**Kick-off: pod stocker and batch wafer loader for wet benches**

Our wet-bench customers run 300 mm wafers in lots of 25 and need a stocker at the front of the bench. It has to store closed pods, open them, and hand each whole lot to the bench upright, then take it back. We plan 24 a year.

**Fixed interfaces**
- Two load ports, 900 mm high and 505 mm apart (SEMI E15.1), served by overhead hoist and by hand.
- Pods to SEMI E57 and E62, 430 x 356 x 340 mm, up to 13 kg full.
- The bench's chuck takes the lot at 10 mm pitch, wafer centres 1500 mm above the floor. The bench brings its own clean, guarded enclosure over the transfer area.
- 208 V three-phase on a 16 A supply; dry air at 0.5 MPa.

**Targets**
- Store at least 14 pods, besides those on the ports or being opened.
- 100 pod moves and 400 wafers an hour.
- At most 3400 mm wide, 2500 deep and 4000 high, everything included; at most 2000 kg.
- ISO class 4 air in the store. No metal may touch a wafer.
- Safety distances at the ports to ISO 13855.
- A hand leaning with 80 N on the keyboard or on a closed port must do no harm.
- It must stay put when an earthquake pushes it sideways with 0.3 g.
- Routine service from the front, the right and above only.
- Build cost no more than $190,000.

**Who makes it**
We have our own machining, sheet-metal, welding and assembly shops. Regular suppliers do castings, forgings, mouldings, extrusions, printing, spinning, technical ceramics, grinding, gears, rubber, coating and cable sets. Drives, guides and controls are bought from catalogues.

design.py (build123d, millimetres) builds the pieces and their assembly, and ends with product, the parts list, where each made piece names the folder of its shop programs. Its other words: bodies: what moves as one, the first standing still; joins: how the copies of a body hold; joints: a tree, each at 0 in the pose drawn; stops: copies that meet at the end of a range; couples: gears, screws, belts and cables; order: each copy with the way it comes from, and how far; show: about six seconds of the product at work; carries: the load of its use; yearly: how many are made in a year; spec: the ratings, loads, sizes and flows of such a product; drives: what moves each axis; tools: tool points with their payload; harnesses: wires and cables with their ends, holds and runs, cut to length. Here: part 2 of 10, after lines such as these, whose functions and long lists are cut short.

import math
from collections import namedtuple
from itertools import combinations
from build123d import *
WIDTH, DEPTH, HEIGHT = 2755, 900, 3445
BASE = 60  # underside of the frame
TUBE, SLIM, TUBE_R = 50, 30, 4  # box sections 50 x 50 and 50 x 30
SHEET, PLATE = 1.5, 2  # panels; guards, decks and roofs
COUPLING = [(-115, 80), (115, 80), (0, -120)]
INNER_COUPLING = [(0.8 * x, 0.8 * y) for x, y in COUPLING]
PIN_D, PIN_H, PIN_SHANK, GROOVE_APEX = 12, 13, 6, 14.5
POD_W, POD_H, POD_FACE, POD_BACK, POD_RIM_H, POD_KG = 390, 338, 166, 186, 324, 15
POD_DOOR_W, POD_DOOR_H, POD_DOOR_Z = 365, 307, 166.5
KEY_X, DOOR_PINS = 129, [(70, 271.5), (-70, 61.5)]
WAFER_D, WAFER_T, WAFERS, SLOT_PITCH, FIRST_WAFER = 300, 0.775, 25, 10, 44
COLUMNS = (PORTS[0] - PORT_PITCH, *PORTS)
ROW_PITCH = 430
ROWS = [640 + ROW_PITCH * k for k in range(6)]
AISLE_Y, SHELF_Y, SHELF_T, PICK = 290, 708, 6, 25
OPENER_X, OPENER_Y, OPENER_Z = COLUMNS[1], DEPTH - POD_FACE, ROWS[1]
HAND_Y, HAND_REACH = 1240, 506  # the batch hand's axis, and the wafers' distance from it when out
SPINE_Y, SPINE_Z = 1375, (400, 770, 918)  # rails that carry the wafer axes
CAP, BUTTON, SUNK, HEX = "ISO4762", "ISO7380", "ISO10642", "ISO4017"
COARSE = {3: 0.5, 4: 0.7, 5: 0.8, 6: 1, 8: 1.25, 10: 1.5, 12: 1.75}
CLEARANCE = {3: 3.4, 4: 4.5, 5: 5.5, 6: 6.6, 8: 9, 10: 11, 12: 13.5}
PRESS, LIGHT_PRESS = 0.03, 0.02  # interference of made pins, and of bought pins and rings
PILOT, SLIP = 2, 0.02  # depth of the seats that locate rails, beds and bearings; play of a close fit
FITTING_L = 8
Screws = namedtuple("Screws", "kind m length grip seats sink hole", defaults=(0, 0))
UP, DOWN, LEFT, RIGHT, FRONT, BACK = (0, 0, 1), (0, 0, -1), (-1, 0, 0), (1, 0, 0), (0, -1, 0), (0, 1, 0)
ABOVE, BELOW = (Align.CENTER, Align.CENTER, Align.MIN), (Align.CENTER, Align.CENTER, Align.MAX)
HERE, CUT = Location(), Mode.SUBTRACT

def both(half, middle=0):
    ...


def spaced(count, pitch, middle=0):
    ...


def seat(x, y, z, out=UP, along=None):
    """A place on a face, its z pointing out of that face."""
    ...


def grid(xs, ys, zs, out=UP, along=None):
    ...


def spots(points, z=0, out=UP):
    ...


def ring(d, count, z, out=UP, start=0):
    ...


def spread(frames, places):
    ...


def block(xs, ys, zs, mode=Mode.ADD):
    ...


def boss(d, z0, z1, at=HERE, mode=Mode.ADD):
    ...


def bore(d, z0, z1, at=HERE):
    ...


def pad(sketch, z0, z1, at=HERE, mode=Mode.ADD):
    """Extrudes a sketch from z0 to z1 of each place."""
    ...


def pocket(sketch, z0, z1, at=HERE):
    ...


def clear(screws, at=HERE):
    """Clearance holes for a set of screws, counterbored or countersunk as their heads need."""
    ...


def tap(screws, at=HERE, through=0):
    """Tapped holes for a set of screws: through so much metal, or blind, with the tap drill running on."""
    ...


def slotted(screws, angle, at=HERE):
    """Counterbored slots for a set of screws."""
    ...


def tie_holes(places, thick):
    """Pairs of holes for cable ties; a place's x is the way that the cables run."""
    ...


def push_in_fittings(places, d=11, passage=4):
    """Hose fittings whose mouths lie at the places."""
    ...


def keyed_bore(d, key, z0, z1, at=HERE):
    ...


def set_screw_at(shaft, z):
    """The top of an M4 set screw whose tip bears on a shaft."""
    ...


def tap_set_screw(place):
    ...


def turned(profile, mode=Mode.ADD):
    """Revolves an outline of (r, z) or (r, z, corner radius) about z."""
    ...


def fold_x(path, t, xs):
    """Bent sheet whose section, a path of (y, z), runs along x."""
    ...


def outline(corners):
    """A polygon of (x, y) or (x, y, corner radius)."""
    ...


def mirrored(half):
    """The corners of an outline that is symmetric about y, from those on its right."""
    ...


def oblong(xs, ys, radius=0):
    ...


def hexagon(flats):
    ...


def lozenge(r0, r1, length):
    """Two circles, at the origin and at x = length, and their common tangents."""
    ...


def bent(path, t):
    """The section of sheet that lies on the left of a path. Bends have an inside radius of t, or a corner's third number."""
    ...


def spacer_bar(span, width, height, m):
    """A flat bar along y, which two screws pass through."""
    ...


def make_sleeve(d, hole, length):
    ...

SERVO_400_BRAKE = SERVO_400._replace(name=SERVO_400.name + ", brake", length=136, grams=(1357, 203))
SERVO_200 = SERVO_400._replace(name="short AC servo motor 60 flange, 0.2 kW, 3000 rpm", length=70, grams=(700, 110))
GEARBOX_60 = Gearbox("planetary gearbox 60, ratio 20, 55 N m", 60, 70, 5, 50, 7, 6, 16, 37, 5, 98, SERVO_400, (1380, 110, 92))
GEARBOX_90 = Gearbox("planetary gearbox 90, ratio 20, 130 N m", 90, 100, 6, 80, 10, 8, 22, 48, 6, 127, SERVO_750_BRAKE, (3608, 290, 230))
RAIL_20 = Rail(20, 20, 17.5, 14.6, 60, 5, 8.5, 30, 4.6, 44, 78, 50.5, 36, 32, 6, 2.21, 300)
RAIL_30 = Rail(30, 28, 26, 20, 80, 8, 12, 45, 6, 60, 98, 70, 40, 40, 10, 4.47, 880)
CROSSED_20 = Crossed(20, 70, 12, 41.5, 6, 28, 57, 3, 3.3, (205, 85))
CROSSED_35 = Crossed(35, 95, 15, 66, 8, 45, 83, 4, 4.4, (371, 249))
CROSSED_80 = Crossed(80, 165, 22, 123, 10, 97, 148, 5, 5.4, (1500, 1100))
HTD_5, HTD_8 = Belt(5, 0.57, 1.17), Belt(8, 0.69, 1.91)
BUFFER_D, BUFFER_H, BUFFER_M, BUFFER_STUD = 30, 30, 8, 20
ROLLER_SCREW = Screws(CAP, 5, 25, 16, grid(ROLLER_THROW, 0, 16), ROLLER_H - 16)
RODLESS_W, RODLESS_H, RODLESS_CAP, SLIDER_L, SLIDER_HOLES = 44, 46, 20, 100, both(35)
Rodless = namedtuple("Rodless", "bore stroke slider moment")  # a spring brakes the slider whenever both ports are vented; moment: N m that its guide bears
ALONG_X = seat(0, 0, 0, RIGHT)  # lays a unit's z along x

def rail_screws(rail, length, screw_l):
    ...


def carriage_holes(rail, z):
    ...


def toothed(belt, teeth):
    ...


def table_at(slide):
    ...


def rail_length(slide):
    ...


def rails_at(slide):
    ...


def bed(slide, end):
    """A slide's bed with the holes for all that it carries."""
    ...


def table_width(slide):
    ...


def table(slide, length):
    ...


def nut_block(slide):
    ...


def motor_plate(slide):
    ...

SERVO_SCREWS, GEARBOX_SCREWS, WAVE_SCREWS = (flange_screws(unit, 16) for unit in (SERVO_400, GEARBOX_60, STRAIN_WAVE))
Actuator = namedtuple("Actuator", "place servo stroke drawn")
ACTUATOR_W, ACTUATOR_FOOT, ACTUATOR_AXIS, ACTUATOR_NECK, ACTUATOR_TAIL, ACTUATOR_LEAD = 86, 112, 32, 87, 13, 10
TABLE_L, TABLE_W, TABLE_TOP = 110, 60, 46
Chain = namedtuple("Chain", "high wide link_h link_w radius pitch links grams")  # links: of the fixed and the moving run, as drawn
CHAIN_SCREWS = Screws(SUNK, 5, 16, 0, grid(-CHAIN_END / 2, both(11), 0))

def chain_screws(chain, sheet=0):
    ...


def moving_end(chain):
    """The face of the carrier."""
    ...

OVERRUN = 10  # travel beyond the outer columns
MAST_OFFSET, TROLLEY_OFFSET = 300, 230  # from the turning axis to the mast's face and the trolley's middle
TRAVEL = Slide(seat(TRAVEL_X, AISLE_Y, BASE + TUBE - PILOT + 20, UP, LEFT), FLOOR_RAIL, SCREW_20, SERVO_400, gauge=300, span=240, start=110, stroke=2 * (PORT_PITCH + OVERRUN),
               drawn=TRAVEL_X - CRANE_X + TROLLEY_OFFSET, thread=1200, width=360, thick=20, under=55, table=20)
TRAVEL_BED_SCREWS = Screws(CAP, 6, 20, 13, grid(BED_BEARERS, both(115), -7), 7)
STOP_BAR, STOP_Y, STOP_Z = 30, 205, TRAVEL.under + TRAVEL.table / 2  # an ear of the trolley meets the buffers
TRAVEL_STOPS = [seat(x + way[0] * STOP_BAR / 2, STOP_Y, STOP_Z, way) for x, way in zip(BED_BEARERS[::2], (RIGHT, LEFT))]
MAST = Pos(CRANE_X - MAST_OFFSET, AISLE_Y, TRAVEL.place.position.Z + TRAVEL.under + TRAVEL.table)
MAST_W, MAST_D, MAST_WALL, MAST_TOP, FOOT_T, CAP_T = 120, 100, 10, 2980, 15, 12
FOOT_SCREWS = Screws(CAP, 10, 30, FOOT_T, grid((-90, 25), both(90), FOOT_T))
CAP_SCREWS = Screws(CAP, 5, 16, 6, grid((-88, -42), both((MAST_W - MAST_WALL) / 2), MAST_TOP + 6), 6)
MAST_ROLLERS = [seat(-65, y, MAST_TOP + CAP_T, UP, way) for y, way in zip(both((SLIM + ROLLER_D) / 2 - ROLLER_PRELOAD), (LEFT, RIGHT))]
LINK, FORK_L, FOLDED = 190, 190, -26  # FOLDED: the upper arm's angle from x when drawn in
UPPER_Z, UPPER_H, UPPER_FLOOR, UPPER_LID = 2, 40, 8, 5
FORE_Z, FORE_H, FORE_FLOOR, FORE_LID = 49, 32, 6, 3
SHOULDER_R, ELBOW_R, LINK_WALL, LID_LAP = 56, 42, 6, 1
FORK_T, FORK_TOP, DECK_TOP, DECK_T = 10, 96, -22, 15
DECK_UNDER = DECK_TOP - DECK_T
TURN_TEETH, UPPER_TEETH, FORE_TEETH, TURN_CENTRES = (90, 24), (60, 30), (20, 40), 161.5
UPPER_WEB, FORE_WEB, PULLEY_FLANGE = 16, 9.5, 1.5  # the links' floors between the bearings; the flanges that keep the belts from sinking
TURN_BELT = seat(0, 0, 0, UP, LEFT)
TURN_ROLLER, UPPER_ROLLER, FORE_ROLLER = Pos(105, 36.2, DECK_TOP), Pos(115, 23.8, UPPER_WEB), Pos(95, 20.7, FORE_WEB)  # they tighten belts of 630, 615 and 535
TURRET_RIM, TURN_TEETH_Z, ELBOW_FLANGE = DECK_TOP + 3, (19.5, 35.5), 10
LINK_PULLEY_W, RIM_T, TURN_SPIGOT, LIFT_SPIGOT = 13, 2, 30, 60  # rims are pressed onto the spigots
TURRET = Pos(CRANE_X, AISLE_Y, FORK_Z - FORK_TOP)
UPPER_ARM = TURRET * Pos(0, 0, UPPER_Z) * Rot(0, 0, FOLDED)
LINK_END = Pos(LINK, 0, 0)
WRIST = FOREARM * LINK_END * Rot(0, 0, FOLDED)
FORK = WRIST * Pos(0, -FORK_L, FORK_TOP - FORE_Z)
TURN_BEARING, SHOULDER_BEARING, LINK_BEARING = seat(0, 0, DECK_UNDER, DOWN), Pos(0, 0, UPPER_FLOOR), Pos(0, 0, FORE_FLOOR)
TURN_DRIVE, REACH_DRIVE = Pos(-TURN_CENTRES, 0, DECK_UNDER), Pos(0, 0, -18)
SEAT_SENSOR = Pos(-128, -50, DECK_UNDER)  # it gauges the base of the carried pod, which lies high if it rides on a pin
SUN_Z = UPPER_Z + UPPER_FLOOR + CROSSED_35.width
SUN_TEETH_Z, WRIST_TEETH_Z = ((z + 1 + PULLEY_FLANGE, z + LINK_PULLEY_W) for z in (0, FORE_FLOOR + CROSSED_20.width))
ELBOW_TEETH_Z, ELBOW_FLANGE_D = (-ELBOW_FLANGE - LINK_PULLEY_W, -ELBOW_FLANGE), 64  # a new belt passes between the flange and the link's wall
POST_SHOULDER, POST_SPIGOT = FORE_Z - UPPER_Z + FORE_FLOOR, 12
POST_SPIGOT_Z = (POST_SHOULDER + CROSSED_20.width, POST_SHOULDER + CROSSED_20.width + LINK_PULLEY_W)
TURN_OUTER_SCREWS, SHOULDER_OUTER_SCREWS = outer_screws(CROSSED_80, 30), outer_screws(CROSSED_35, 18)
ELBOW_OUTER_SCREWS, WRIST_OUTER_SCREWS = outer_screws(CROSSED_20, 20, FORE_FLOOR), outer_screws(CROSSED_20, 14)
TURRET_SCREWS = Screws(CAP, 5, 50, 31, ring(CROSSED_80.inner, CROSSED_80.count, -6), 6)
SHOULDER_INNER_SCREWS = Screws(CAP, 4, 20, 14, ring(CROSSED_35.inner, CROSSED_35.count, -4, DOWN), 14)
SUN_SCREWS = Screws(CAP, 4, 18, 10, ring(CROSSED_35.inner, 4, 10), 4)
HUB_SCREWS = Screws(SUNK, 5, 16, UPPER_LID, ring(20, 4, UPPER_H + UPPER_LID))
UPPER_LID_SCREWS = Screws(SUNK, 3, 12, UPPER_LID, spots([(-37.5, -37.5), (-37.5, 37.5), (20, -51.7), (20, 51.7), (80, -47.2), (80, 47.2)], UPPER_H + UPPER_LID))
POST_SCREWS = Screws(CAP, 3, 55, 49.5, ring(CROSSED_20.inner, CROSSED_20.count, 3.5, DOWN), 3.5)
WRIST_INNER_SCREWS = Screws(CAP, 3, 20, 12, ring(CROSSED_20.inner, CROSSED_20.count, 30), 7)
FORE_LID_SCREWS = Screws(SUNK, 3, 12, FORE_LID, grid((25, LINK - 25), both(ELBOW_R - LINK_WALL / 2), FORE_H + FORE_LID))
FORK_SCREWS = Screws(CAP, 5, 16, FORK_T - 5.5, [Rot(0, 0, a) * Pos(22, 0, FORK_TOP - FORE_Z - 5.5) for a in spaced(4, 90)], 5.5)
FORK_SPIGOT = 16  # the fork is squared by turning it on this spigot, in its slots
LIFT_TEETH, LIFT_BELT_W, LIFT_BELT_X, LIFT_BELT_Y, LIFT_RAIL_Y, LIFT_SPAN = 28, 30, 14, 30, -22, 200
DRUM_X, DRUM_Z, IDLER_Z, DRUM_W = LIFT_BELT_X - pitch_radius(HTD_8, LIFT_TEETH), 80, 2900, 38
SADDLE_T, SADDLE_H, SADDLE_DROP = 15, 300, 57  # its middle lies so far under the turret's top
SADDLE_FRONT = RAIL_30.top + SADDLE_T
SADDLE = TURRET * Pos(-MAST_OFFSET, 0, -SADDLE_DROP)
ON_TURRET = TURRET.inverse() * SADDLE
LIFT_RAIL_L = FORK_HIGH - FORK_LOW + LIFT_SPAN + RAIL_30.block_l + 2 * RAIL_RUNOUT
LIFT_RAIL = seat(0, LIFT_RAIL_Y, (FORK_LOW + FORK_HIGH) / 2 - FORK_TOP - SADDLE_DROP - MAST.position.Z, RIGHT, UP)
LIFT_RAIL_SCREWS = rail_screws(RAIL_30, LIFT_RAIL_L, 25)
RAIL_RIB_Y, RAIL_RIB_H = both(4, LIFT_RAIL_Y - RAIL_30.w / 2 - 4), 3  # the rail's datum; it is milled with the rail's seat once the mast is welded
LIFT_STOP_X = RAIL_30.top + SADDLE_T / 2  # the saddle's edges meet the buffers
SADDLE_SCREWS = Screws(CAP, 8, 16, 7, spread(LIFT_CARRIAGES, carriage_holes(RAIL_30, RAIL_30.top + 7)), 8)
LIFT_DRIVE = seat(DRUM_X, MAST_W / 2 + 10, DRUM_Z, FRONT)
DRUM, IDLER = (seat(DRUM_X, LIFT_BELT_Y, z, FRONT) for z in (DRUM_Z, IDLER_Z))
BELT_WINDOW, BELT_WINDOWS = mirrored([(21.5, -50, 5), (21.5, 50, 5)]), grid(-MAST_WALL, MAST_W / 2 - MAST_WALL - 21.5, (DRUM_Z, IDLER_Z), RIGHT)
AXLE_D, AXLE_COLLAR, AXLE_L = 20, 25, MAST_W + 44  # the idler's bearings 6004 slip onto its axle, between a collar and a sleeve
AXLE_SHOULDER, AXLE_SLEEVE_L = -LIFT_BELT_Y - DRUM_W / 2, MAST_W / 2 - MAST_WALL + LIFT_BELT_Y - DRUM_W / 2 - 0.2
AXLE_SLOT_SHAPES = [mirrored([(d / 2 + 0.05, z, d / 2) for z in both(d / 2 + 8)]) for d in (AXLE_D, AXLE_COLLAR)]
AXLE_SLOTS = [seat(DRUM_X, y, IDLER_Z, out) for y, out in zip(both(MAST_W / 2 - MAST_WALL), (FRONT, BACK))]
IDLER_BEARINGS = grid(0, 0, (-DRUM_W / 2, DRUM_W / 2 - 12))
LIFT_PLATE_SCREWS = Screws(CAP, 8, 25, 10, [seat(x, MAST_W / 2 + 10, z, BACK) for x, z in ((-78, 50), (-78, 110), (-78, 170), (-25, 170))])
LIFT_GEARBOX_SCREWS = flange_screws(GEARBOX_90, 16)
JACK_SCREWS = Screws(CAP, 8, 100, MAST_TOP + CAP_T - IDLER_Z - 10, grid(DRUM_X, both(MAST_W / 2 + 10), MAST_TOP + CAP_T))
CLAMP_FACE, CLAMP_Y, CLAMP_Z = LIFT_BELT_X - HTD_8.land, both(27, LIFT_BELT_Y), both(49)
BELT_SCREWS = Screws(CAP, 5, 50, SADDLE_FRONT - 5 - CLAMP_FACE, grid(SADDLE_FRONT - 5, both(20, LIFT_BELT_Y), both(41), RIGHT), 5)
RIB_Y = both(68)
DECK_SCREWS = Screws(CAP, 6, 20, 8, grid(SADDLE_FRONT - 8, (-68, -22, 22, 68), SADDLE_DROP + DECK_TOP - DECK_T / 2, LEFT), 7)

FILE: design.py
RIB_BACK_SCREWS = Screws(CAP, 6, 20, 8, grid(SADDLE_FRONT - 8, 0, (-30, -110), LEFT), 7)
RIB_TOP_SCREWS = Screws(CAP, 6, 20, 8, grid(SADDLE_FRONT + 125, 0, SADDLE_DROP + DECK_UNDER + 8), 7)
TURN_SET, HUB_SET = (set_screw_at(GEARBOX_60.shaft, z) for z in (28, -4))
SHOULDER_SET = Rot(0, 0, 180 / CROSSED_35.count) * set_screw_at(GEARBOX_60.shaft, 6)  # it goes in through arm and turret, between the bearing's screws
SHOULDER_HUB_D = 30
KEY_SLOT, KEY_SLOT_FLOOR = mirrored([(GEARBOX_60.key / 2, -6, 2), (GEARBOX_60.key / 2, 19, 2)]), seat(0, 7, 0, BACK)
DRUM_SET = set_screw_at(GEARBOX_90.shaft, -5)

# ---- The travel chain lies on the floor behind the lift motor; the lift chain stands before the mast, on a guide
TRAVEL_CHAIN, LIFT_CHAIN = Chain(25, 38, 35, 54, 75, 46, (7, 6), 740), Chain(18, 37, 24, 48, 60, 33, (15, 21), 650)
FLOOR = Pos(0, 0, BASE + TUBE)
FLOOR_TOP, CHAIN_Y = FLOOR.position.Z + PLATE, 715
TRAVEL_CHAIN_AT = Pos(-1106, CHAIN_Y, FLOOR_TOP)  # screwed to the middle bearer
LIFT_CHAIN_Y, CARRIER_T = -110, 3
TRAVEL_CHAIN_SCREWS, LIFT_CHAIN_SCREWS = chain_screws(TRAVEL_CHAIN, PLATE), chain_screws(LIFT_CHAIN, CARRIER_T)
LIFT_CHAIN_AT = SADDLE * seat(-MAST_D, LIFT_CHAIN_Y, 318, RIGHT, UP)
CARRIER = MAST.inverse() * TRAVEL_CHAIN_AT * moving_end(TRAVEL_CHAIN)
CARRIER_TIES = spread(CARRIER, [seat(-75, 0, 0, UP, LEFT), seat(-222, 58, 0, UP, BACK)])
CARRIER_SCREWS = Screws(CAP, 6, 16, CARRIER_T, grid((70, 120), 150, CARRIER_T))
GUIDE_BACK, GUIDE_ARM_Z = -MAST_D - CARRIER_T, 215
GUIDE_TIES = [seat(GUIDE_BACK, 132, GUIDE_ARM_Z, LEFT), *(seat(-MAST_D, LIFT_CHAIN_Y, z, RIGHT, UP) for z in spaced(4, 330, 915))]
SADDLE_TIES = [seat(RAIL_30.top, LIFT_CHAIN_Y, 50, LEFT, DOWN), seat(SADDLE_FRONT, LIFT_CHAIN_Y, -50, RIGHT, DOWN)]


def make_travel_bed():
    with BuildPart() as plate:
        bed(TRAVEL, rails_at(TRAVEL)[0].position.X + rail_length(TRAVEL) / 2)
        clear(TRAVEL_BED_SCREWS)
        pocket(oblong(both(250), both(95), 20), -TRAVEL.thick, 0, grid((300, 910), 0, 0))  # clean air falls through
    return plate.part


def make_travel_stop():
    with BuildPart() as post:
        block(both(STOP_BAR / 2), (PILOT - STOP_Z - TRAVEL.thick, BUFFER_D / 2), (-STOP_BAR, 0))
        bore(BUFFER_M, -STOP_BAR, 0)
    return post.part


def make_trolley():
    x0, x1 = ((stop * Pos(0, 0, BUFFER_H)).position.X - TRAVEL.start - gone for stop, gone in zip(TRAVEL_STOPS, (0, TRAVEL.stroke)))
    root, tip = table_width(TRAVEL) / 2, STOP_Y + BUFFER_D / 2 + 2
    with BuildPart() as plate:
        table(TRAVEL, 340)
        pad(outline([(x0 - 10, root - 2), (x1 + 10, root - 2), (x1 + 10, root), (x1, root, 6), (x1, tip, 2), (x0, tip, 2), (x0, root, 6), (x0 - 10, root)]), TRAVEL.under, TRAVEL.under + TRAVEL.table)
        for screws in (FOOT_SCREWS, CARRIER_SCREWS):
            tap(screws, table_at(TRAVEL).inverse() * MAST, TRAVEL.table)
    return plate.part


def make_chain_carrier():
    x, y, z = CARRIER.position
    with BuildPart() as bracket:
        fold_x([(130, 0), (175, 0), (175, z), (y + 30, z)], CARRIER_T, (x - 90, x))
        pad(outline([(x - 90, y + 30), (x - 170, y + 30, 20), (x - 240, y - 40, 20), (x - 240, y - 70, 5), (x - 90, y - 70)]), z, z + CARRIER_T)
        clear(CARRIER_SCREWS)
        tap(CHAIN_SCREWS, CARRIER, CARRIER_T)
        tie_holes(CARRIER_TIES, CARRIER_T)
    return bracket.part


def make_chain_guide():
    edge, lap, tip, foot, top = LIFT_CHAIN_Y - 34, -20, 150, 345, 2645
    with BuildPart() as guide:
        pad(bent([(GUIDE_BACK, lap), (GUIDE_BACK, edge), (GUIDE_BACK + 28, edge)], CARRIER_T), foot, top)
        pad(outline([(lap, foot), (lap - 35, foot), (lap - 35, GUIDE_ARM_Z - 20, 5), (tip, GUIDE_ARM_Z - 20, 5), (tip, GUIDE_ARM_Z + 20, 5), (lap, GUIDE_ARM_Z + 20, 10)]), GUIDE_BACK, -MAST_D, ALONG_X)
        clear(LIFT_CHAIN_SCREWS, MAST.inverse() * LIFT_CHAIN_AT)
        tie_holes(GUIDE_TIES, CARRIER_T)
    return guide.part


def make_nut_block():
    return nut_block(TRAVEL)


def make_travel_motor_plate():
    return motor_plate(TRAVEL)


def make_mast_foot():
    with BuildPart() as plate:
        pad(oblong((-MAST_D - 12, 45), both(110), 10), 0, FOOT_T)
        bore(50, 0, FOOT_T, Pos(-MAST_D / 2, 0))
        clear(FOOT_SCREWS)
    return plate.part


def make_mast():
    with BuildPart() as mast:
        pad(oblong((-MAST_D, 0), both(MAST_W / 2)), FOOT_T, MAST_TOP)
        pocket(oblong((MAST_WALL - MAST_D, -MAST_WALL), both(MAST_W / 2 - MAST_WALL)), FOOT_T, MAST_TOP)
        pocket(outline(BELT_WINDOW), 0, MAST_WALL, BELT_WINDOWS)  # the belt returns inside
        bore(30, 10, 10 + MAST_WALL, LIFT_DRIVE)
        for corners, slot in zip(AXLE_SLOT_SHAPES, AXLE_SLOTS):  # the idler's axle rises to tighten the belt
            pocket(outline(corners), 0, MAST_WALL, slot)
        block((0, RAIL_RIB_H), RAIL_RIB_Y, both(LIFT_RAIL_L / 2, LIFT_RAIL.position.Z))
        bore(10, 0, MAST_D, DRUM * DRUM_SET)  # for the key of the pulley's set screw
        tap(LIFT_RAIL_SCREWS, LIFT_RAIL, MAST_WALL)
        tap(LIFT_PLATE_SCREWS, through=MAST_WALL)
        tap(CAP_SCREWS)
    return mast.part


def make_mast_cap():
    with BuildPart() as plate:
        pad(oblong((-MAST_D, 0), both(MAST_W / 2 + 22), 6), 0, CAP_T)
        clear(CAP_SCREWS, Pos(0, 0, -MAST_TOP))
        clear(JACK_SCREWS, Pos(0, 0, -MAST_TOP))
        tap(ROLLER_SCREW, spread(Pos(0, 0, -MAST_TOP), MAST_ROLLERS), CAP_T)
    return plate.part


def make_lift_stop():
    with BuildPart() as lug:
        block((-LIFT_STOP_X, 70 - LIFT_STOP_X), both(20), (-25, 0))
        bore(BUFFER_M, -25, 0)
    return lug.part


def lift_pulley():
    pad(toothed(HTD_8, LIFT_TEETH), *both(DRUM_W / 2 - RIM_T))
    boss(LIFT_SPIGOT + 3 * PRESS, *both(DRUM_W / 2))


def make_lift_pulley_rim():
    return make_sleeve(78, LIFT_SPIGOT, RIM_T)


def make_lift_pulley():
    with BuildPart() as pulley:
        lift_pulley()
        keyed_bore(GEARBOX_90.shaft, GEARBOX_90.key, -DRUM_W / 2, DRUM_W / 2)
        tap_set_screw(DRUM_SET)
    return pulley.part


def make_lift_idler():
    with BuildPart() as pulley:
        lift_pulley()
        bore(37, -DRUM_W / 2, DRUM_W / 2)
        bore(42 - LIGHT_PRESS, 0, 12, IDLER_BEARINGS)
    return pulley.part


def make_idler_axle():
    r, collar, end = (AXLE_D - SLIP) / 2, AXLE_COLLAR / 2, AXLE_L / 2
    with BuildPart() as axle:
        turned([(0, -end), (collar - 1, -end), (collar, 1 - end), (collar, AXLE_SHOULDER), (r, AXLE_SHOULDER), (r, end - 1), (r - 1, end), (0, end)])
        bore(JACK_SCREWS.m, *both(collar), grid(0, 0, [screw.position.Y for screw in JACK_SCREWS.seats], BACK))
    return axle.part


def make_idler_sleeve():
    return make_sleeve(AXLE_D + 2.8, AXLE_D + 0.5, AXLE_SLEEVE_L)


def make_lift_motor_plate():
    with BuildPart() as plate:
        pad(oblong((-75, 48), (-48, 105), 6), 0, 10)
        bore(GEARBOX_90.spigot, 0, 10)
        tap(LIFT_GEARBOX_SCREWS, through=10)
        clear(LIFT_PLATE_SCREWS, LIFT_DRIVE.inverse())
    return plate.part


def make_saddle():
    low, high = both(SADDLE_H / 2)
    with BuildPart() as plate:
        pad(outline([(80, low, 8), (80, high, 8), (LIFT_CHAIN_Y - 24, high, 8), (LIFT_CHAIN_Y - 24, -60, 8), (-80, -90, 8), (-80, low, 8)]), RAIL_30.top, SADDLE_FRONT, ALONG_X)
        tap(CHAIN_SCREWS, SADDLE.inverse() * LIFT_CHAIN_AT * moving_end(LIFT_CHAIN), SADDLE_T)
        tie_holes(SADDLE_TIES, SADDLE_T)
        pocket(oblong(both(13, LIFT_CHAIN_Y), both(42), 8), RAIL_30.top, SADDLE_FRONT, ALONG_X)  # the cables change sides
        for screws in (SADDLE_SCREWS, BELT_SCREWS, DECK_SCREWS):
            clear(screws)
        clear(RIB_BACK_SCREWS, grid(0, RIB_Y, 0))
    return plate.part


def make_belt_anchor():
    """The belt's back lies in a channel, and the clamp is drawn down on the lands beside it."""
    with BuildPart() as anchor:
        block((CLAMP_FACE, RAIL_30.top), CLAMP_Y, CLAMP_Z)
        block((CLAMP_FACE, LIFT_BELT_X + HTD_8.back), both(LIFT_BELT_W / 2 + 0.5, LIFT_BELT_Y), CLAMP_Z, CUT)
        clear(BELT_SCREWS)
    return anchor.part


def make_belt_clamp():
    with BuildPart() as clamp:
        block((CLAMP_FACE - 10, CLAMP_FACE), CLAMP_Y, CLAMP_Z)
        pocket(oblong(both(16), both(2.7), 1.6), -3.5, 0, grid(CLAMP_FACE, LIFT_BELT_Y, spaced(12, HTD_8.pitch), RIGHT))  # six teeth of each end
        tap(BELT_SCREWS, through=10)
    return clamp.part


def make_carriage_deck():
    root = SADDLE_FRONT - MAST_OFFSET
    with BuildPart() as deck:
        pad(outline([(root, -80), (-90, -92, 50), (92, -92, 80), (92, 92, 80), (-90, 92, 50), (root, 80)]), DECK_UNDER, DECK_TOP)
        bore(CROSSED_80.split + 5, DECK_UNDER, DECK_TOP)
        bore(GEARBOX_60.spigot, 0, DECK_T, TURN_DRIVE)
        tap(TURN_OUTER_SCREWS, TURN_BEARING, DECK_T)
        tap(GEARBOX_SCREWS, TURN_DRIVE, DECK_T)
        tap(ROLLER_SCREW, TURN_BELT * TURN_ROLLER, DECK_T)
        bore(SENSOR_D, 0, DECK_T, SEAT_SENSOR)
        tap(DECK_SCREWS, ON_TURRET)
        clear(RIB_TOP_SCREWS, spread(ON_TURRET, grid(0, RIB_Y, 0)))
    return deck.part


def make_carriage_rib():
    top = SADDLE_DROP + DECK_UNDER
    with BuildPart() as rib:
        pad(outline([(0, top), (145, top), (145, top - 25), (25, -130), (0, -130)]), -6, 6, seat(SADDLE_FRONT, 0, 0, FRONT))
        tap(RIB_BACK_SCREWS)
        tap(RIB_TOP_SCREWS)
    return rib.part


def make_turret():
    with BuildPart() as turret:
        pad(toothed(HTD_5, TURN_TEETH[0]), TURRET_RIM, 0)
        boss(CROSSED_80.split - 5, DECK_UNDER, 0)
        boss(CROSSED_35.split - 4, 0, UPPER_Z + UPPER_FLOOR)
        boss(CROSSED_35.bore - SLIP, 0, UPPER_Z + UPPER_FLOOR + PILOT)  # centres the shoulder's inner ring
        bore(82, -30, 0, REACH_DRIVE)
        bore(GEARBOX_60.spigot, 0, GEARBOX_60.spigot_h + 1, REACH_DRIVE)
        bore(34, DECK_UNDER, UPPER_Z + UPPER_FLOOR - 1.5)
        bore(SHOULDER_HUB_D + 1, DECK_UNDER, SUN_Z)
        bore(CLEARANCE[4], 0, 20, SHOULDER_SET)
        clear(TURRET_SCREWS)
        clear(SHOULDER_INNER_SCREWS)
        tap(GEARBOX_SCREWS, REACH_DRIVE)
    return turret.part


def make_turn_pulley():
    with BuildPart() as pulley:
        boss(TURN_SPIGOT + 2 * PRESS, TURN_TEETH_Z[0] - RIM_T, TURN_TEETH_Z[1] + RIM_T)
        pad(toothed(HTD_5, TURN_TEETH[1]), *TURN_TEETH_Z)
        keyed_bore(GEARBOX_60.shaft, GEARBOX_60.key, 0, TURN_TEETH_Z[1] + RIM_T)
        tap_set_screw(TURN_SET)
    return pulley.part


def make_turn_pulley_rim():
    return make_sleeve(44, TURN_SPIGOT, RIM_T)


def make_upper_arm():
    with BuildPart() as link:
        pad(lozenge(SHOULDER_R, ELBOW_R, LINK), 0, UPPER_H)
        pocket(lozenge(SHOULDER_R - LINK_WALL, ELBOW_R - LINK_WALL, LINK), UPPER_WEB, UPPER_H)
        bore(CROSSED_35.od + 0.05, UPPER_FLOOR, UPPER_WEB)
        bore(36.05, UPPER_FLOOR, UPPER_WEB, LINK_END)
        tap(ROLLER_SCREW, UPPER_ROLLER)
        bore(CROSSED_35.split + 4, 0, UPPER_FLOOR)
        tap(SHOULDER_OUTER_SCREWS, SHOULDER_BEARING, UPPER_FLOOR)
        bore(CLEARANCE[4], 15, 45, UPPER_ARM.inverse() * TURRET * SHOULDER_SET)
        clear(POST_SCREWS, LINK_END)
        tap(UPPER_LID_SCREWS)
    return link.part


def make_upper_arm_lid():
    with BuildPart() as lid:
        pad(lozenge(SHOULDER_R + LID_LAP, ELBOW_R + LID_LAP, LINK), UPPER_H, UPPER_H + UPPER_LID)
        bore(ELBOW_FLANGE_D + 3, UPPER_H, FORE_Z, LINK_END)
        block((LINK, LINK + SHOULDER_R), both(SHOULDER_R), (UPPER_H, FORE_Z), CUT)  # slides in under the forearm
        clear(UPPER_LID_SCREWS)
        clear(HUB_SCREWS)
    return lid.part


def make_sun_pulley():
    with BuildPart() as pulley:
        boss(CROSSED_35.split - 4, 0, SUN_TEETH_Z[0])
        boss(98, SUN_TEETH_Z[0] - PULLEY_FLANGE, SUN_TEETH_Z[0])
        pad(toothed(HTD_5, UPPER_TEETH[0]), *SUN_TEETH_Z)
        bore(34, 0, SUN_TEETH_Z[1])
        clear(SUN_SCREWS)
    return pulley.part


def make_shoulder_hub():
    with BuildPart() as hub:
        boss(SHOULDER_HUB_D, -3, UPPER_Z + UPPER_H)
        bore(GEARBOX_60.shaft, -3, 21)
        pocket(outline(KEY_SLOT), 0, 10, KEY_SLOT_FLOOR)  # the key lies in an open slot
        tap_set_screw(SHOULDER_SET)
        tap(HUB_SCREWS, TURRET.inverse() * UPPER_ARM)
    return hub.part


def make_elbow_post():
    with BuildPart() as post:
        boss(36, UPPER_FLOOR, POST_SHOULDER)
        boss(CROSSED_20.bore - 0.02, POST_SHOULDER, POST_SPIGOT_Z[0])
        boss(POST_SPIGOT + PRESS, *POST_SPIGOT_Z)
        chamfer(post.edges().sort_by(Axis.Z)[-1], 0.5)
        bore(CLEARANCE[5], UPPER_FLOOR, POST_SHOULDER, ring(CROSSED_20.inner, CROSSED_20.count, 0))
    return post.part


def make_post_pulley():
    with BuildPart() as pulley:
        pad(toothed(HTD_5, FORE_TEETH[0]), 0, LINK_PULLEY_W)
        bore(POST_SPIGOT, 0, LINK_PULLEY_W)
    return pulley.part


def make_elbow_pulley():
    with BuildPart() as pulley:
        boss(ELBOW_FLANGE_D, -ELBOW_FLANGE, 0)
        pad(toothed(HTD_5, UPPER_TEETH[1]), *ELBOW_TEETH_Z)
        bore(38, ELBOW_TEETH_Z[0], 0)
        tap(ELBOW_OUTER_SCREWS, LINK_BEARING, ELBOW_FLANGE)
    return pulley.part


def make_forearm():
    with BuildPart() as link:
        pad(lozenge(ELBOW_R, ELBOW_R, LINK), 0, FORE_H)
        pocket(lozenge(ELBOW_R - LINK_WALL, ELBOW_R - LINK_WALL, LINK), FORE_WEB, FORE_H)
        bore(CROSSED_20.od + 0.05, FORE_FLOOR, FORE_WEB, [HERE, LINK_END])
        tap(ROLLER_SCREW, FORE_ROLLER, FORE_WEB)
        bore(44, 0, FORE_FLOOR)
        bore(44, FORE_FLOOR - 1, FORE_FLOOR, LINK_END)
        clear(ELBOW_OUTER_SCREWS, LINK_BEARING)
        tap(WRIST_OUTER_SCREWS, LINK_END * LINK_BEARING, FORE_FLOOR)
        tap(FORE_LID_SCREWS)
    return link.part


def make_forearm_lid():
    with BuildPart() as lid:
        pad(lozenge(ELBOW_R + LID_LAP, ELBOW_R + LID_LAP, LINK), FORE_H, FORE_H + FORE_LID)
        bore(58, FORE_H, FORE_H + FORE_LID, LINK_END)
        clear(FORE_LID_SCREWS)
    return lid.part


def make_wrist_pulley():
    with BuildPart() as pulley:
        boss(38, FORE_FLOOR + CROSSED_20.width, WRIST_TEETH_Z[0])
        boss(68, WRIST_TEETH_Z[0] - PULLEY_FLANGE, WRIST_TEETH_Z[0])
        pad(toothed(HTD_5, FORE_TEETH[1]), *WRIST_TEETH_Z)
        boss(56, WRIST_TEETH_Z[1], FORK_TOP - FORK_T - FORE_Z)
        boss(FORK_SPIGOT - SLIP, WRIST_TEETH_Z[1], FORK_TOP - FORK_T / 2 - FORE_Z)
        clear(WRIST_INNER_SCREWS)
        tap(FORK_SCREWS)
    return pulley.part


def fork_tip(margin):
    """The right half of the triangle round the inner coupling pins: its tip, and its widest place."""
    (x, y), tip = INNER_COUPLING[1], INNER_COUPLING[2][1]
    half = math.atan2(x, y - tip)
    apex = tip - margin / math.sin(half)
    return [(0, apex, margin), (x + margin, apex + (x + margin) / math.tan(half), margin)]


def make_fork():
    tip = fork_tip(9)
    with BuildPart() as fork:
        pad(outline(mirrored([*tip, (tip[1][0], 80, 9), (40, 125, 30), (40, FORK_L + 40, 38)])), -FORK_T, 0)
        bore(PIN_SHANK, -FORK_T, 0, spots(INNER_COUPLING))
        bore(60, -FORK_T, 0, Pos(0, 25))
        bore(FORK_SPIGOT, -FORK_T, 0, Pos(0, FORK_L))
        slotted(FORK_SCREWS, 90, FORK.inverse() * WRIST)
    return fork.part


# ======== Shelves and pods
SHELVES = [Pos(x, SHELF_Y, z) * Rot(0, 0, 180) for z in ROWS for x in COLUMNS if x != OPENER_X or z > OPENER_Z]
SHELF_SCREWS = Screws(SUNK, 6, 12, SHELF_T, grid(both(110), SHELF_Y - DEPTH + 15, 0))
PORT_SENSOR, SHELF_SENSOR, SENSOR_D, SENSOR_L = Pos(70, -60), Pos(95, -95), 12, 40  # M12 x 1
SENSOR_NOSE = SHELF_T  # a sensor is screwed in from below, until its hexagon bears on the plate
STORED = (1, 7)


def pod_seat(thick):
    """What every plate that takes a pod has: the opening for the fork and three pin holes."""
    tip = fork_tip(13)
    pocket(outline(mirrored([*tip, (tip[1][0], 200)])), -thick, 0)
    bore(PIN_SHANK, -thick, 0, spots(COUPLING))


def make_shelf():
    with BuildPart() as shelf:
        pad(oblong(both(140), (SHELF_Y - DEPTH, 100), 10), -SHELF_T, 0)
        pod_seat(SHELF_T)
        bore(SENSOR_D, -SHELF_T, 0, SHELF_SENSOR)
        clear(SHELF_SCREWS)
    return shelf.part


def make_coupling_pin():
    """SEMI E57 pin: it bears at 45 degrees in the pod's groove."""
    r, shank = PIN_D / 2, (PIN_SHANK + PRESS) / 2
    with BuildPart() as pin:
        turned([(0, -5.8), (shank - 0.3, -5.8), (shank, -5), (shank, 0), (r, 0), (r, GROOVE_APEX - r, 8), (GROOVE_APEX - PIN_H, PIN_H, 3), (0, PIN_H)])
    return pin.part


def make_sensor(nose=SENSOR_NOSE, length=SENSOR_L):
    with BuildPart() as sensor:
        boss(SENSOR_D, 8 - length, 0)
        pad(hexagon(17), -nose - 4, -nose)
        boss(8, -length, 0)  # cable outlet
    return sensor.part


POD_MOUTH, POD_DOOR_T, POD_RIM_T = seat(0, POD_FACE, POD_DOOR_Z, BACK), 20, 25


def pod_shell():
    pad(outline(mirrored([(172, -POD_BACK, 150), (172, POD_FACE - 25)])), 22, 312)
    pad(oblong(both(POD_W / 2), both(POD_RIM_H / 2), 25), -POD_RIM_T, 0, POD_MOUTH)
    pocket(outline(mirrored([(168, 4 - POD_BACK, 146), (168, POD_FACE)])), 26, 308)
    pocket(oblong(both(POD_DOOR_W / 2 + 1), both(POD_DOOR_H / 2 + 1), 19), -POD_DOOR_T, 0, POD_MOUTH)
    pad(oblong(both(145), (-150, 125), 40), 3, 22)  # base with the three grooves
    for x, y in COUPLING:
        reach = math.hypot(x, y)
        pocket(outline([(-GROOVE_APEX, 0), (GROOVE_APEX, 0), (0, GROOVE_APEX)]), 0.8 * reach - 10, reach + 10, Rot(0, 0, math.degrees(math.atan2(y, x))) * ALONG_X)
    bore(10, 3, 26, grid(both(110), -60, 0))  # breathers
    pad(oblong(both(45), both(45), 10), 312, POD_H - 8)
    pad(oblong(both(71), both(71), 10), POD_H - 8, POD_H)  # hoist flange
    for side in (-1, 1):
        block((side * 170, side * 213), (-30, 60), (170, 190))  # handles


def pod_door():
    pad(oblong(both(POD_DOOR_W / 2), both(POD_DOOR_H / 2), 18), -POD_DOOR_T, 0, POD_MOUTH)
    pocket(oblong(both(POD_DOOR_W / 2 - 6), both(POD_DOOR_H / 2 - 6), 12), -POD_DOOR_T, -5, POD_MOUTH)
    pocket(oblong(both(2.65), both(7)), -5, 0, grid(both(KEY_X), POD_FACE, POD_DOOR_Z, BACK))
    sockets = [seat(x, POD_FACE, z - 0.1, BACK) for x, z in DOOR_PINS]
    boss(14, -14, 0, sockets)
    bore(9.2, -12, 0, sockets)


def make_pod():
    with BuildPart() as pod:
        pod_shell()
        pod_door()
    return pod.part


def make_docked_pod():
    with BuildPart() as pod:
        pod_shell()
        with Locations(*grid(both(155), 20, [FIRST_WAFER + SLOT_PITCH * k for k in range(WAFERS)])):
            Box(30, 100, 2, align=BELOW)
    return pod.part


def make_pod_door():
    with BuildPart() as door:
        pod_door()
    return door.part


# ======== Pod opener, in the docked pod's coordinates
OPENER = Pos(OPENER_X, OPENER_Y, OPENER_Z)
DOCK_STROKE, PULL_STROKE, DROP_STROKE = 100, 45, 425
PULL_SPARE = 5  # stroke that the puller has left when the port door seats on its plate
DROP_DRIVE = Rodless(25, DROP_STROKE, 160, 85)
DOCK_Z, DOCK_T, SWIVEL_TOP, STAGE_LEG = -155, 15, -56, 40
DOCK_TOP = DOCK_Z + RAIL_20.top + DOCK_T
DOCK_RAIL_L = DOCK_STROKE + RAIL_20.block_l + 12
DOCK_RAILS, DOCK_CARRIAGES = ([seat(x, y, DOCK_Z, UP, BACK) for x in both(70)] for y in (-DOCK_STROKE / 2, 0))
DOCK_RAIL_SCREWS = rail_screws(RAIL_20, DOCK_RAIL_L, 20)
DOCK_BEARER_X, DOCK_SENSOR = 85, Pos(152, -100, DOCK_Z - DOCK_T + SENSOR_NOSE)  # the sensor looks up past the stage's edge
DOCK_BASE_SCREWS = Screws(CAP, 6, 16, 8, grid(both(DOCK_BEARER_X + 10), (-160, 90), DOCK_Z - 7), 7)
DOCK_PLATE_SCREWS = Screws(CAP, 5, 12, 7, spread(DOCK_CARRIAGES, carriage_holes(RAIL_20, RAIL_20.top + 7)), 8)
DOCK_CYLINDER = seat(128, -12, DOCK_TOP - DOCK_T / 2, FRONT)
DOCK_BRACKET_SCREWS = Screws(CAP, 5, 30, 20, grid(both(21, 128), -20, DOCK_Z + 20), 40)
SWIVEL_SCREWS = Screws(CAP, 8, 30, 17, grid(both(50), 0, DOCK_TOP + 17), 29)
TURNTABLE_SCREWS = Screws(SUNK, 5, 16, 10, ring(55, 4, SWIVEL_TOP + 10, UP, 45))
STAGE_LEGS, STAGE_LEG_SPAN = [Pos(85 * side, -37.5, -SHELF_T - STAGE_LEG) * Rot(0, 0, -24 * side) for side in (-1, 1)], 170  # along the flanks of the fork
OPENER_STAGE_SCREWS = Screws(SUNK, 5, 55, SHELF_T + STAGE_LEG, spread(STAGE_LEGS, grid(0, both(STAGE_LEG_SPAN / 2), SHELF_T + STAGE_LEG)))
PORT_PLATE_T, PORT_DOOR_T, DOOR_ARM_T = 12, 14, 25
DOOR_RIM, DOOR_SEAT = 6, 8  # the port door's rim, and how far behind its face this lies in the plate's rebate
DOOR_BACK = POD_FACE + PORT_DOOR_T
PORT_PLATE_Z = (-SHELF_T - TUBE, ROW_PITCH - SHELF_T)
PORT_PLATE_SCREWS = Screws(CAP, 6, 12, 5, grid(both(200), POD_FACE + 5, (PORT_PLATE_Z[0] + TUBE / 2, PORT_PLATE_Z[1] - TUBE / 2), BACK), 7)
CLAMP_STROKE, CLAMP_LIFT = 25, 18  # the rest of its stroke takes up a rim that lies low
CLAMP_W, CLAMP_T, CLAMP_L, CLAMP_PLATE_T, CLAMP_RODS = 64, 30, 57, 8, grid(both(23), 0, 0)
KEEPER_H, KEEPER_BITE, KEEPER_SLOPE = 14, 6.5, 30
POD_CLAMP = Pos(0, POD_FACE - TUBE - CLAMP_T / 2, POD_DOOR_Z + POD_RIM_H / 2 - KEEPER_BITE + KEEPER_H)  # the keeper's top, before the shelf rail
CLAMP_FOOT = CLAMP_PLATE_T + CLAMP_LIFT
POD_CLAMP_SCREWS = Screws(CAP, 4, 35, CLAMP_T, grid(both(13), -CLAMP_T / 2, CLAMP_FOOT + 24, FRONT))
POD_KEEPER_SCREWS = Screws(CAP, 5, 16, 8.5, grid(both(11), 0, -8.5, DOWN), KEEPER_H - 8.5)
KEYS = grid(both(KEY_X), DOOR_BACK, POD_DOOR_Z, FRONT)
DOOR_PIN_SEATS = [seat(x, POD_FACE, z, FRONT) for x, z in DOOR_PINS]
VACUUM_PORTS = spread(DOOR_PIN_SEATS, seat(0, 7.5, -PORT_DOOR_T, DOWN))
KEY_D, KEY_SHAFT, KEY_FLAT = 24, 6, 2.5
KEY_SET = set_screw_at(2 * KEY_FLAT, 6)
CUP_SQUEEZE = 0.7  # the lips stand so far proud of the port door
KEY_STEM, KEY_NECK, KEY_TIP, KEY_HEAD = 5, (PORT_DOOR_T - 0.2, PORT_DOOR_T + 6), PORT_DOOR_T + 10, mirrored([(2, -6.5, 1.5), (2, 6.5, 1.5)])  # SEMI E62
KEY_SCREWS = Screws(CAP, 4, 12, 5, grid(0, both(24), -5, DOWN))
DOOR_ARM_SCREWS = Screws(CAP, 5, 25, DOOR_ARM_T - 7, grid(both(25), DOOR_BACK + DOOR_ARM_T - 7, (110, 210), BACK), 7)
MAPPER = seat(0, DOOR_BACK + 1, 336, FRONT)  # it looks over both doors: going down it maps the slots, and going up it finds a wafer that stands out
PULLER_Z, DROP_POST_Y = -210, 1113
PULLER_W, PULLER_ROD, PULLER_RODS = 116, 20, grid(both(42), 0, 0)  # its guide rods pass on both sides of the drop cylinder
PULLER = seat(0, DROP_POST_Y - OPENER_Y - RODLESS_H, PULLER_Z, FRONT)
PULLER_L = PULLER.position.Y - DOOR_BACK - DOOR_ARM_T  # with its rods out
DROP_SLIDER = seat(0, DROP_POST_Y - OPENER_Y, PULLER_Z, FRONT, UP)
DROP_CYLINDER = DROP_SLIDER * Pos((SLIDER_L - DROP_DRIVE.slider - DROP_STROKE) / 2, 0, 0)
PULLER_SCREWS = Screws(CAP, 6, 16, 8, grid(0, SLIDER_HOLES, 8))
ARM_FOOT_SCREWS = Screws(CAP, 5, 30, DOOR_ARM_T - 6, grid(both(20), DOOR_BACK + 6, both(16, PULLER_Z), FRONT), 6)

PULLER_TIE, ARM_TIE = seat(PULLER_W / 2 + 5, 0, 60, RIGHT, BACK), seat(0, DOOR_BACK + DOOR_ARM_T, -10, BACK, UP)

# Each air drive has two ports and, third, the lead of its two end switches
DOCK_BARREL_L = DOCK_STROKE + 60
DOCK_PORTS = grid(13.5 + FITTING_L, 0, (8 - DOCK_BARREL_L, -8), RIGHT) + grid(10.5, 0, -DOCK_BARREL_L / 2, RIGHT)
SWIVEL_PORTS = grid(-75, (-18, 18, 0), DOCK_TOP + 20, LEFT)
KEY_PORTS = grid(both(5.5), -20, -16, FRONT) + grid(0, -20, -26, FRONT)
PULLER_PORTS = grid(-14, 18, (16, PULL_STROKE + 16, 38), BACK)
CLAMP_PORTS = grid(CLAMP_W / 2, 0, [CLAMP_FOOT + z for z in (10, 38, 24)], RIGHT)
SCALE_L, SCALE_Y, SCALE_Z = DROP_STROKE + DROP_DRIVE.slider + 2 * RODLESS_CAP, (-RODLESS_W / 2 - 8, -RODLESS_W / 2), (2, 20)  # beside the drop cylinder's barrel


def make_dock_base():
    with BuildPart() as plate:
        pad(oblong((-125, 165), (-175, 110), 8), DOCK_Z - DOCK_T, DOCK_Z)
        clear(DOCK_BASE_SCREWS)
        tap(DOCK_RAIL_SCREWS, DOCK_RAILS, DOCK_T)
        tap(DOCK_BRACKET_SCREWS, through=DOCK_T)
        bore(SENSOR_D, -DOCK_T, DOCK_T, DOCK_SENSOR)
    return plate.part


def make_dock_plate():
    with BuildPart() as plate:
        pad(outline([(-95, -56, 5), (145, -56, 3), (145, -36, 3), (95, -36, 5), (95, 45, 5), (-95, 45, 5)]), DOCK_TOP - DOCK_T, DOCK_TOP)
        clear(DOCK_PLATE_SCREWS)
        tap(SWIVEL_SCREWS, through=DOCK_T)
        bore(8, 24, 44, DOCK_CYLINDER)
    return plate.part


def make_dock_bracket():
    with BuildPart() as bracket:
        pad(oblong(both(29), (DOCK_Z - DOCK_CYLINDER.position.Z, 18)), 0, 16)
        bore(22, 0, 16)  # M22 x 1.5, the nose of an ISO 6432 cylinder
        clear(DOCK_BRACKET_SCREWS, DOCK_CYLINDER.inverse())
    return bracket.part


def make_dock_cylinder():
    end = -DOCK_BARREL_L
    with BuildPart() as barrel:
        boss(21.3, end, 0)
        boss(27, 0, 16, grid(0, 0, (end, -16)))
        boss(22, 0, 20)
        bore(20, end + 16, -16)
        bore(8.1, -16, 20)
        push_in_fittings(DOCK_PORTS[:2])
    return barrel.part


def make_dock_rod():
    with BuildPart() as rod:
        boss(8, -DOCK_STROKE - 20, 44)
        boss(19.9, 16 - DOCK_BARREL_L, -DOCK_STROKE - 16)
    return rod.part


def make_swivel_body():
    with BuildPart() as body:
        pad(oblong(both(75), both(40), 4), DOCK_TOP, SWIVEL_TOP - 8)
        bore(45.1, DOCK_TOP + 6, SWIVEL_TOP)
        clear(SWIVEL_SCREWS)
        bore(5, -6, 0, SWIVEL_PORTS[:2])  # M5
    return body.part


def make_swivel_table():
    with BuildPart() as disc:
        boss(77, SWIVEL_TOP - 7.95, SWIVEL_TOP)
        boss(45, DOCK_TOP + 6.05, SWIVEL_TOP)
        tap(TURNTABLE_SCREWS, through=8)
    return disc.part


def make_turntable():
    with BuildPart() as plate:
        pad(outline(mirrored([(62, -130, 12), (135, 25, 12), (135, 55, 12)])), SWIVEL_TOP, SWIVEL_TOP + 10)
        clear(TURNTABLE_SCREWS)
        tap(OPENER_STAGE_SCREWS, through=10)
    return plate.part


def make_stage_leg():
    return spacer_bar(STAGE_LEG_SPAN, 15, STAGE_LEG, OPENER_STAGE_SCREWS.m)


def make_opener_stage():
    with BuildPart() as stage:
        pad(oblong(both(140), (-140, 100), 15), -SHELF_T, 0)
        pod_seat(SHELF_T)
        clear(OPENER_STAGE_SCREWS)
    return stage.part


def make_port_plate():
    face = seat(0, POD_FACE, 0, FRONT)
    with BuildPart() as plate:
        pad(oblong(both(235), PORT_PLATE_Z, 6), -PORT_PLATE_T, 0, face)
        pocket(oblong(both(POD_DOOR_W / 2 + 2), both(POD_DOOR_H / 2 + 2, POD_DOOR_Z), 16), -PORT_PLATE_T, 0, face)
        pocket(oblong(both(POD_DOOR_W / 2 + DOOR_RIM + 2), both(POD_DOOR_H / 2 + DOOR_RIM + 2, POD_DOOR_Z), 22), -PORT_PLATE_T, -DOOR_SEAT, face)
        clear(PORT_PLATE_SCREWS)
    return plate.part


def make_pod_keeper():
    """Its slope comes down behind the docked pod's rim, and wedges the pod onto its pins and against the port plate."""
    rim, slope = POD_FACE - POD_RIM_T - POD_CLAMP.position.Y, math.tan(math.radians(KEEPER_SLOPE))
    side = [(-12, -KEEPER_H, 3), (rim - KEEPER_BITE * slope, -KEEPER_H, 1), (rim + (KEEPER_H - KEEPER_BITE) * slope, 0, 1), (-12, 0)]
    with BuildPart() as keeper:
        pad(outline(side), -20, 20, ALONG_X)
        clear(POD_KEEPER_SCREWS)
    return keeper.part


def make_clamp_cylinder():
    with BuildPart() as body:
        block(both(CLAMP_W / 2), both(CLAMP_T / 2), (CLAMP_FOOT, CLAMP_FOOT + CLAMP_L))
        bore(10.05, CLAMP_FOOT, CLAMP_FOOT + CLAMP_L, CLAMP_RODS)
        bore(8.1, CLAMP_FOOT, CLAMP_FOOT + 8)
        bore(16, CLAMP_FOOT + 8, CLAMP_FOOT + 14 + CLAMP_STROKE)
        clear(POD_CLAMP_SCREWS)
        bore(5, -3.5, 0, CLAMP_PORTS[:2])  # M5
    return body.part


def make_clamp_plate():
    piston = CLAMP_PLATE_T + 8 + CLAMP_STROKE
    with BuildPart() as plate:
        block(both(CLAMP_W / 2 - 1), both(12), (0, CLAMP_PLATE_T))
        boss(10, CLAMP_PLATE_T, CLAMP_PLATE_T + CLAMP_L, CLAMP_RODS)
        boss(8, CLAMP_PLATE_T, piston)
        boss(15.9, piston, piston + 6)
        tap(POD_KEEPER_SCREWS, through=CLAMP_PLATE_T)
    return plate.part


def make_drop_scale():
    """It reads the magnet in the slider. The island latches the door's height at each edge that the mapper sees."""
    with BuildPart() as scale:
        pad(oblong(SCALE_Y, SCALE_Z, 1), *both(SCALE_L / 2), ALONG_X)
    return scale.part


def make_port_door():
    """SEMI E62 port door."""
    with BuildPart() as door:
        pad(oblong(both(POD_DOOR_W / 2), both(POD_DOOR_H / 2), 14), -PORT_DOOR_T, 0, seat(0, POD_FACE, POD_DOOR_Z, FRONT))
        pad(oblong(both(POD_DOOR_W / 2 + DOOR_RIM), both(POD_DOOR_H / 2 + DOOR_RIM), 20), -PORT_DOOR_T, -DOOR_SEAT, seat(0, POD_FACE, POD_DOOR_Z, FRONT))
        bore(KEY_D + 0.1, 0, PORT_DOOR_T, KEYS)
        tap(KEY_SCREWS, KEYS)
        tap(DOOR_ARM_SCREWS)
        bore(26, -4, 0, DOOR_PIN_SEATS)  # seats of the suction cups
        bore(PIN_SHANK, -PORT_DOOR_T, 0, DOOR_PIN_SEATS)
        for d, depth in ((5, 4.5), (5 - COARSE[5], 7), (2, PORT_DOOR_T)):  # M5 vacuum ports
            bore(d, -depth, 0, VACUUM_PORTS)
    return door.part


def make_door_pin():
    shank = (PIN_SHANK + PRESS) / 2
    with BuildPart() as pin:
        turned([(0, -13), (shank - 0.3, -13), (shank, -12), (shank, -4), (4.5, -4), (4.5, 11, 3), (0, 11)])
    return pin.part


def make_suction_cup():
    with BuildPart() as cup:
        turned([(9, -4), (13, -4), (13, -2.5), (10.5, -2), (12.5, CUP_SQUEEZE), (11.5, CUP_SQUEEZE), (9, -2)])
    return cup.part


def make_latch_key():
    with BuildPart() as key:
        boss(KEY_D, 1, KEY_NECK[0])
        boss(KEY_STEM, *KEY_NECK)
        pad(outline(KEY_HEAD), KEY_NECK[1], KEY_TIP)
        bore(KEY_SHAFT, 1, 11)
        tap_set_screw(KEY_SET)
    return key.part


def make_key_actuator():
    with BuildPart() as body:
        pad(oblong(both(12), both(30), 6), -5, 0)
        boss(36, -30, 0)
        block(both(11), (-20, 0), (-30, -11))
        bore(KEY_SHAFT + 0.1, -25, 0)
        clear(KEY_SCREWS)
        bore(5, -4, 0, KEY_PORTS[:2])  # M5
    return body.part


def make_key_shaft():
    with BuildPart() as shaft:
        boss(KEY_SHAFT, -24.9, 10)
        block((-KEY_SHAFT, -KEY_FLAT), both(KEY_SHAFT), (2, 10), CUT)
    return shaft.part


def make_door_arm():
    with BuildPart() as arm:
        pad(oblong(both(40), (PULLER_Z - 25, MAPPER.position.Z + 12), 6), -DOOR_ARM_T, 0, seat(0, DOOR_BACK, 0, FRONT))
        slotted(DOOR_ARM_SCREWS, 90)  # the port door is set to the pod's, up and across
        slotted(ARM_FOOT_SCREWS, 0)
        bore(SENSOR_D, 1 - DOOR_ARM_T, 1, MAPPER)
        tie_holes(ARM_TIE, DOOR_ARM_T)
    return arm.part


def make_puller_body():
    length = PULLER_L - PULL_STROKE - 12
    with BuildPart() as body:
        block(both(22), both(45), (0, 8))
        block(both(PULLER_W / 2), both(18), (0, length))
        bore(PULLER_ROD + 0.05, 0, length, PULLER_RODS)
        bore(10.1, 8, length)
        bore(20, 8, 8 + PULL_STROKE + PULL_SPARE + 8)
        clear(PULLER_SCREWS)
        bore(5, -5, 0, PULLER_PORTS[:2])  # M5
        pad(oblong(both(10), both(5)), -5, 0, PULLER_TIE)  # hose bridge
        pocket(oblong(both(5), both(5)), -5, -2, PULLER_TIE)
    return body.part


def make_puller_plate():
    with BuildPart() as plate:
        block(both(PULLER_W / 2 - 2), both(25), (PULLER_L - 12, PULLER_L))
        boss(PULLER_ROD, 10, PULLER_L - 12, PULLER_RODS)
        boss(10, 8 + PULL_STROKE, PULLER_L - 12)
        boss(19.9, 8 + PULL_STROKE, 8 + PULL_STROKE + 8)
        tap(ARM_FOOT_SCREWS, PULLER.inverse(), 12)
    return plate.part


# ======== Batch hand, cradle and pusher: they work inside the process tool's clean enclosure, and get power only while it is docked
HAND = Pos(OPENER_X, HAND_Y, 954)  # under the bearing that the hand turns on
HAND_COLUMN, HAND_AXIS = 55, 210  # HAND_AXIS: where the turning axis lies along the reach actuator, whose ends swing 10 clear of port plate and docking face
WORK_STROKE = 380  # of hand and pusher; their actuators overrun it at both ends
BED_W, BED_T, REACH_BED_T, STAND_W = ACTUATOR_FOOT + 8, 15, 20, 110
BED_Y = SPINE_Y + PILOT - BED_T  # the upright beds lie in seats of the spine rails
REACH = Actuator(HAND * Rot(0, 0, 180) * Pos(-HAND_AXIS, 0, CROSSED_35.width + HAND_COLUMN + REACH_BED_T), SERVO_200, stroke=WORK_STROKE + 2 * OVERRUN, drawn=TABLE_L / 2 + OVERRUN)
RAISE = Actuator(seat(OPENER_X, BED_Y, 815, FRONT, UP), SERVO_400_BRAKE, stroke=30, drawn=TABLE_L / 2 + 15)
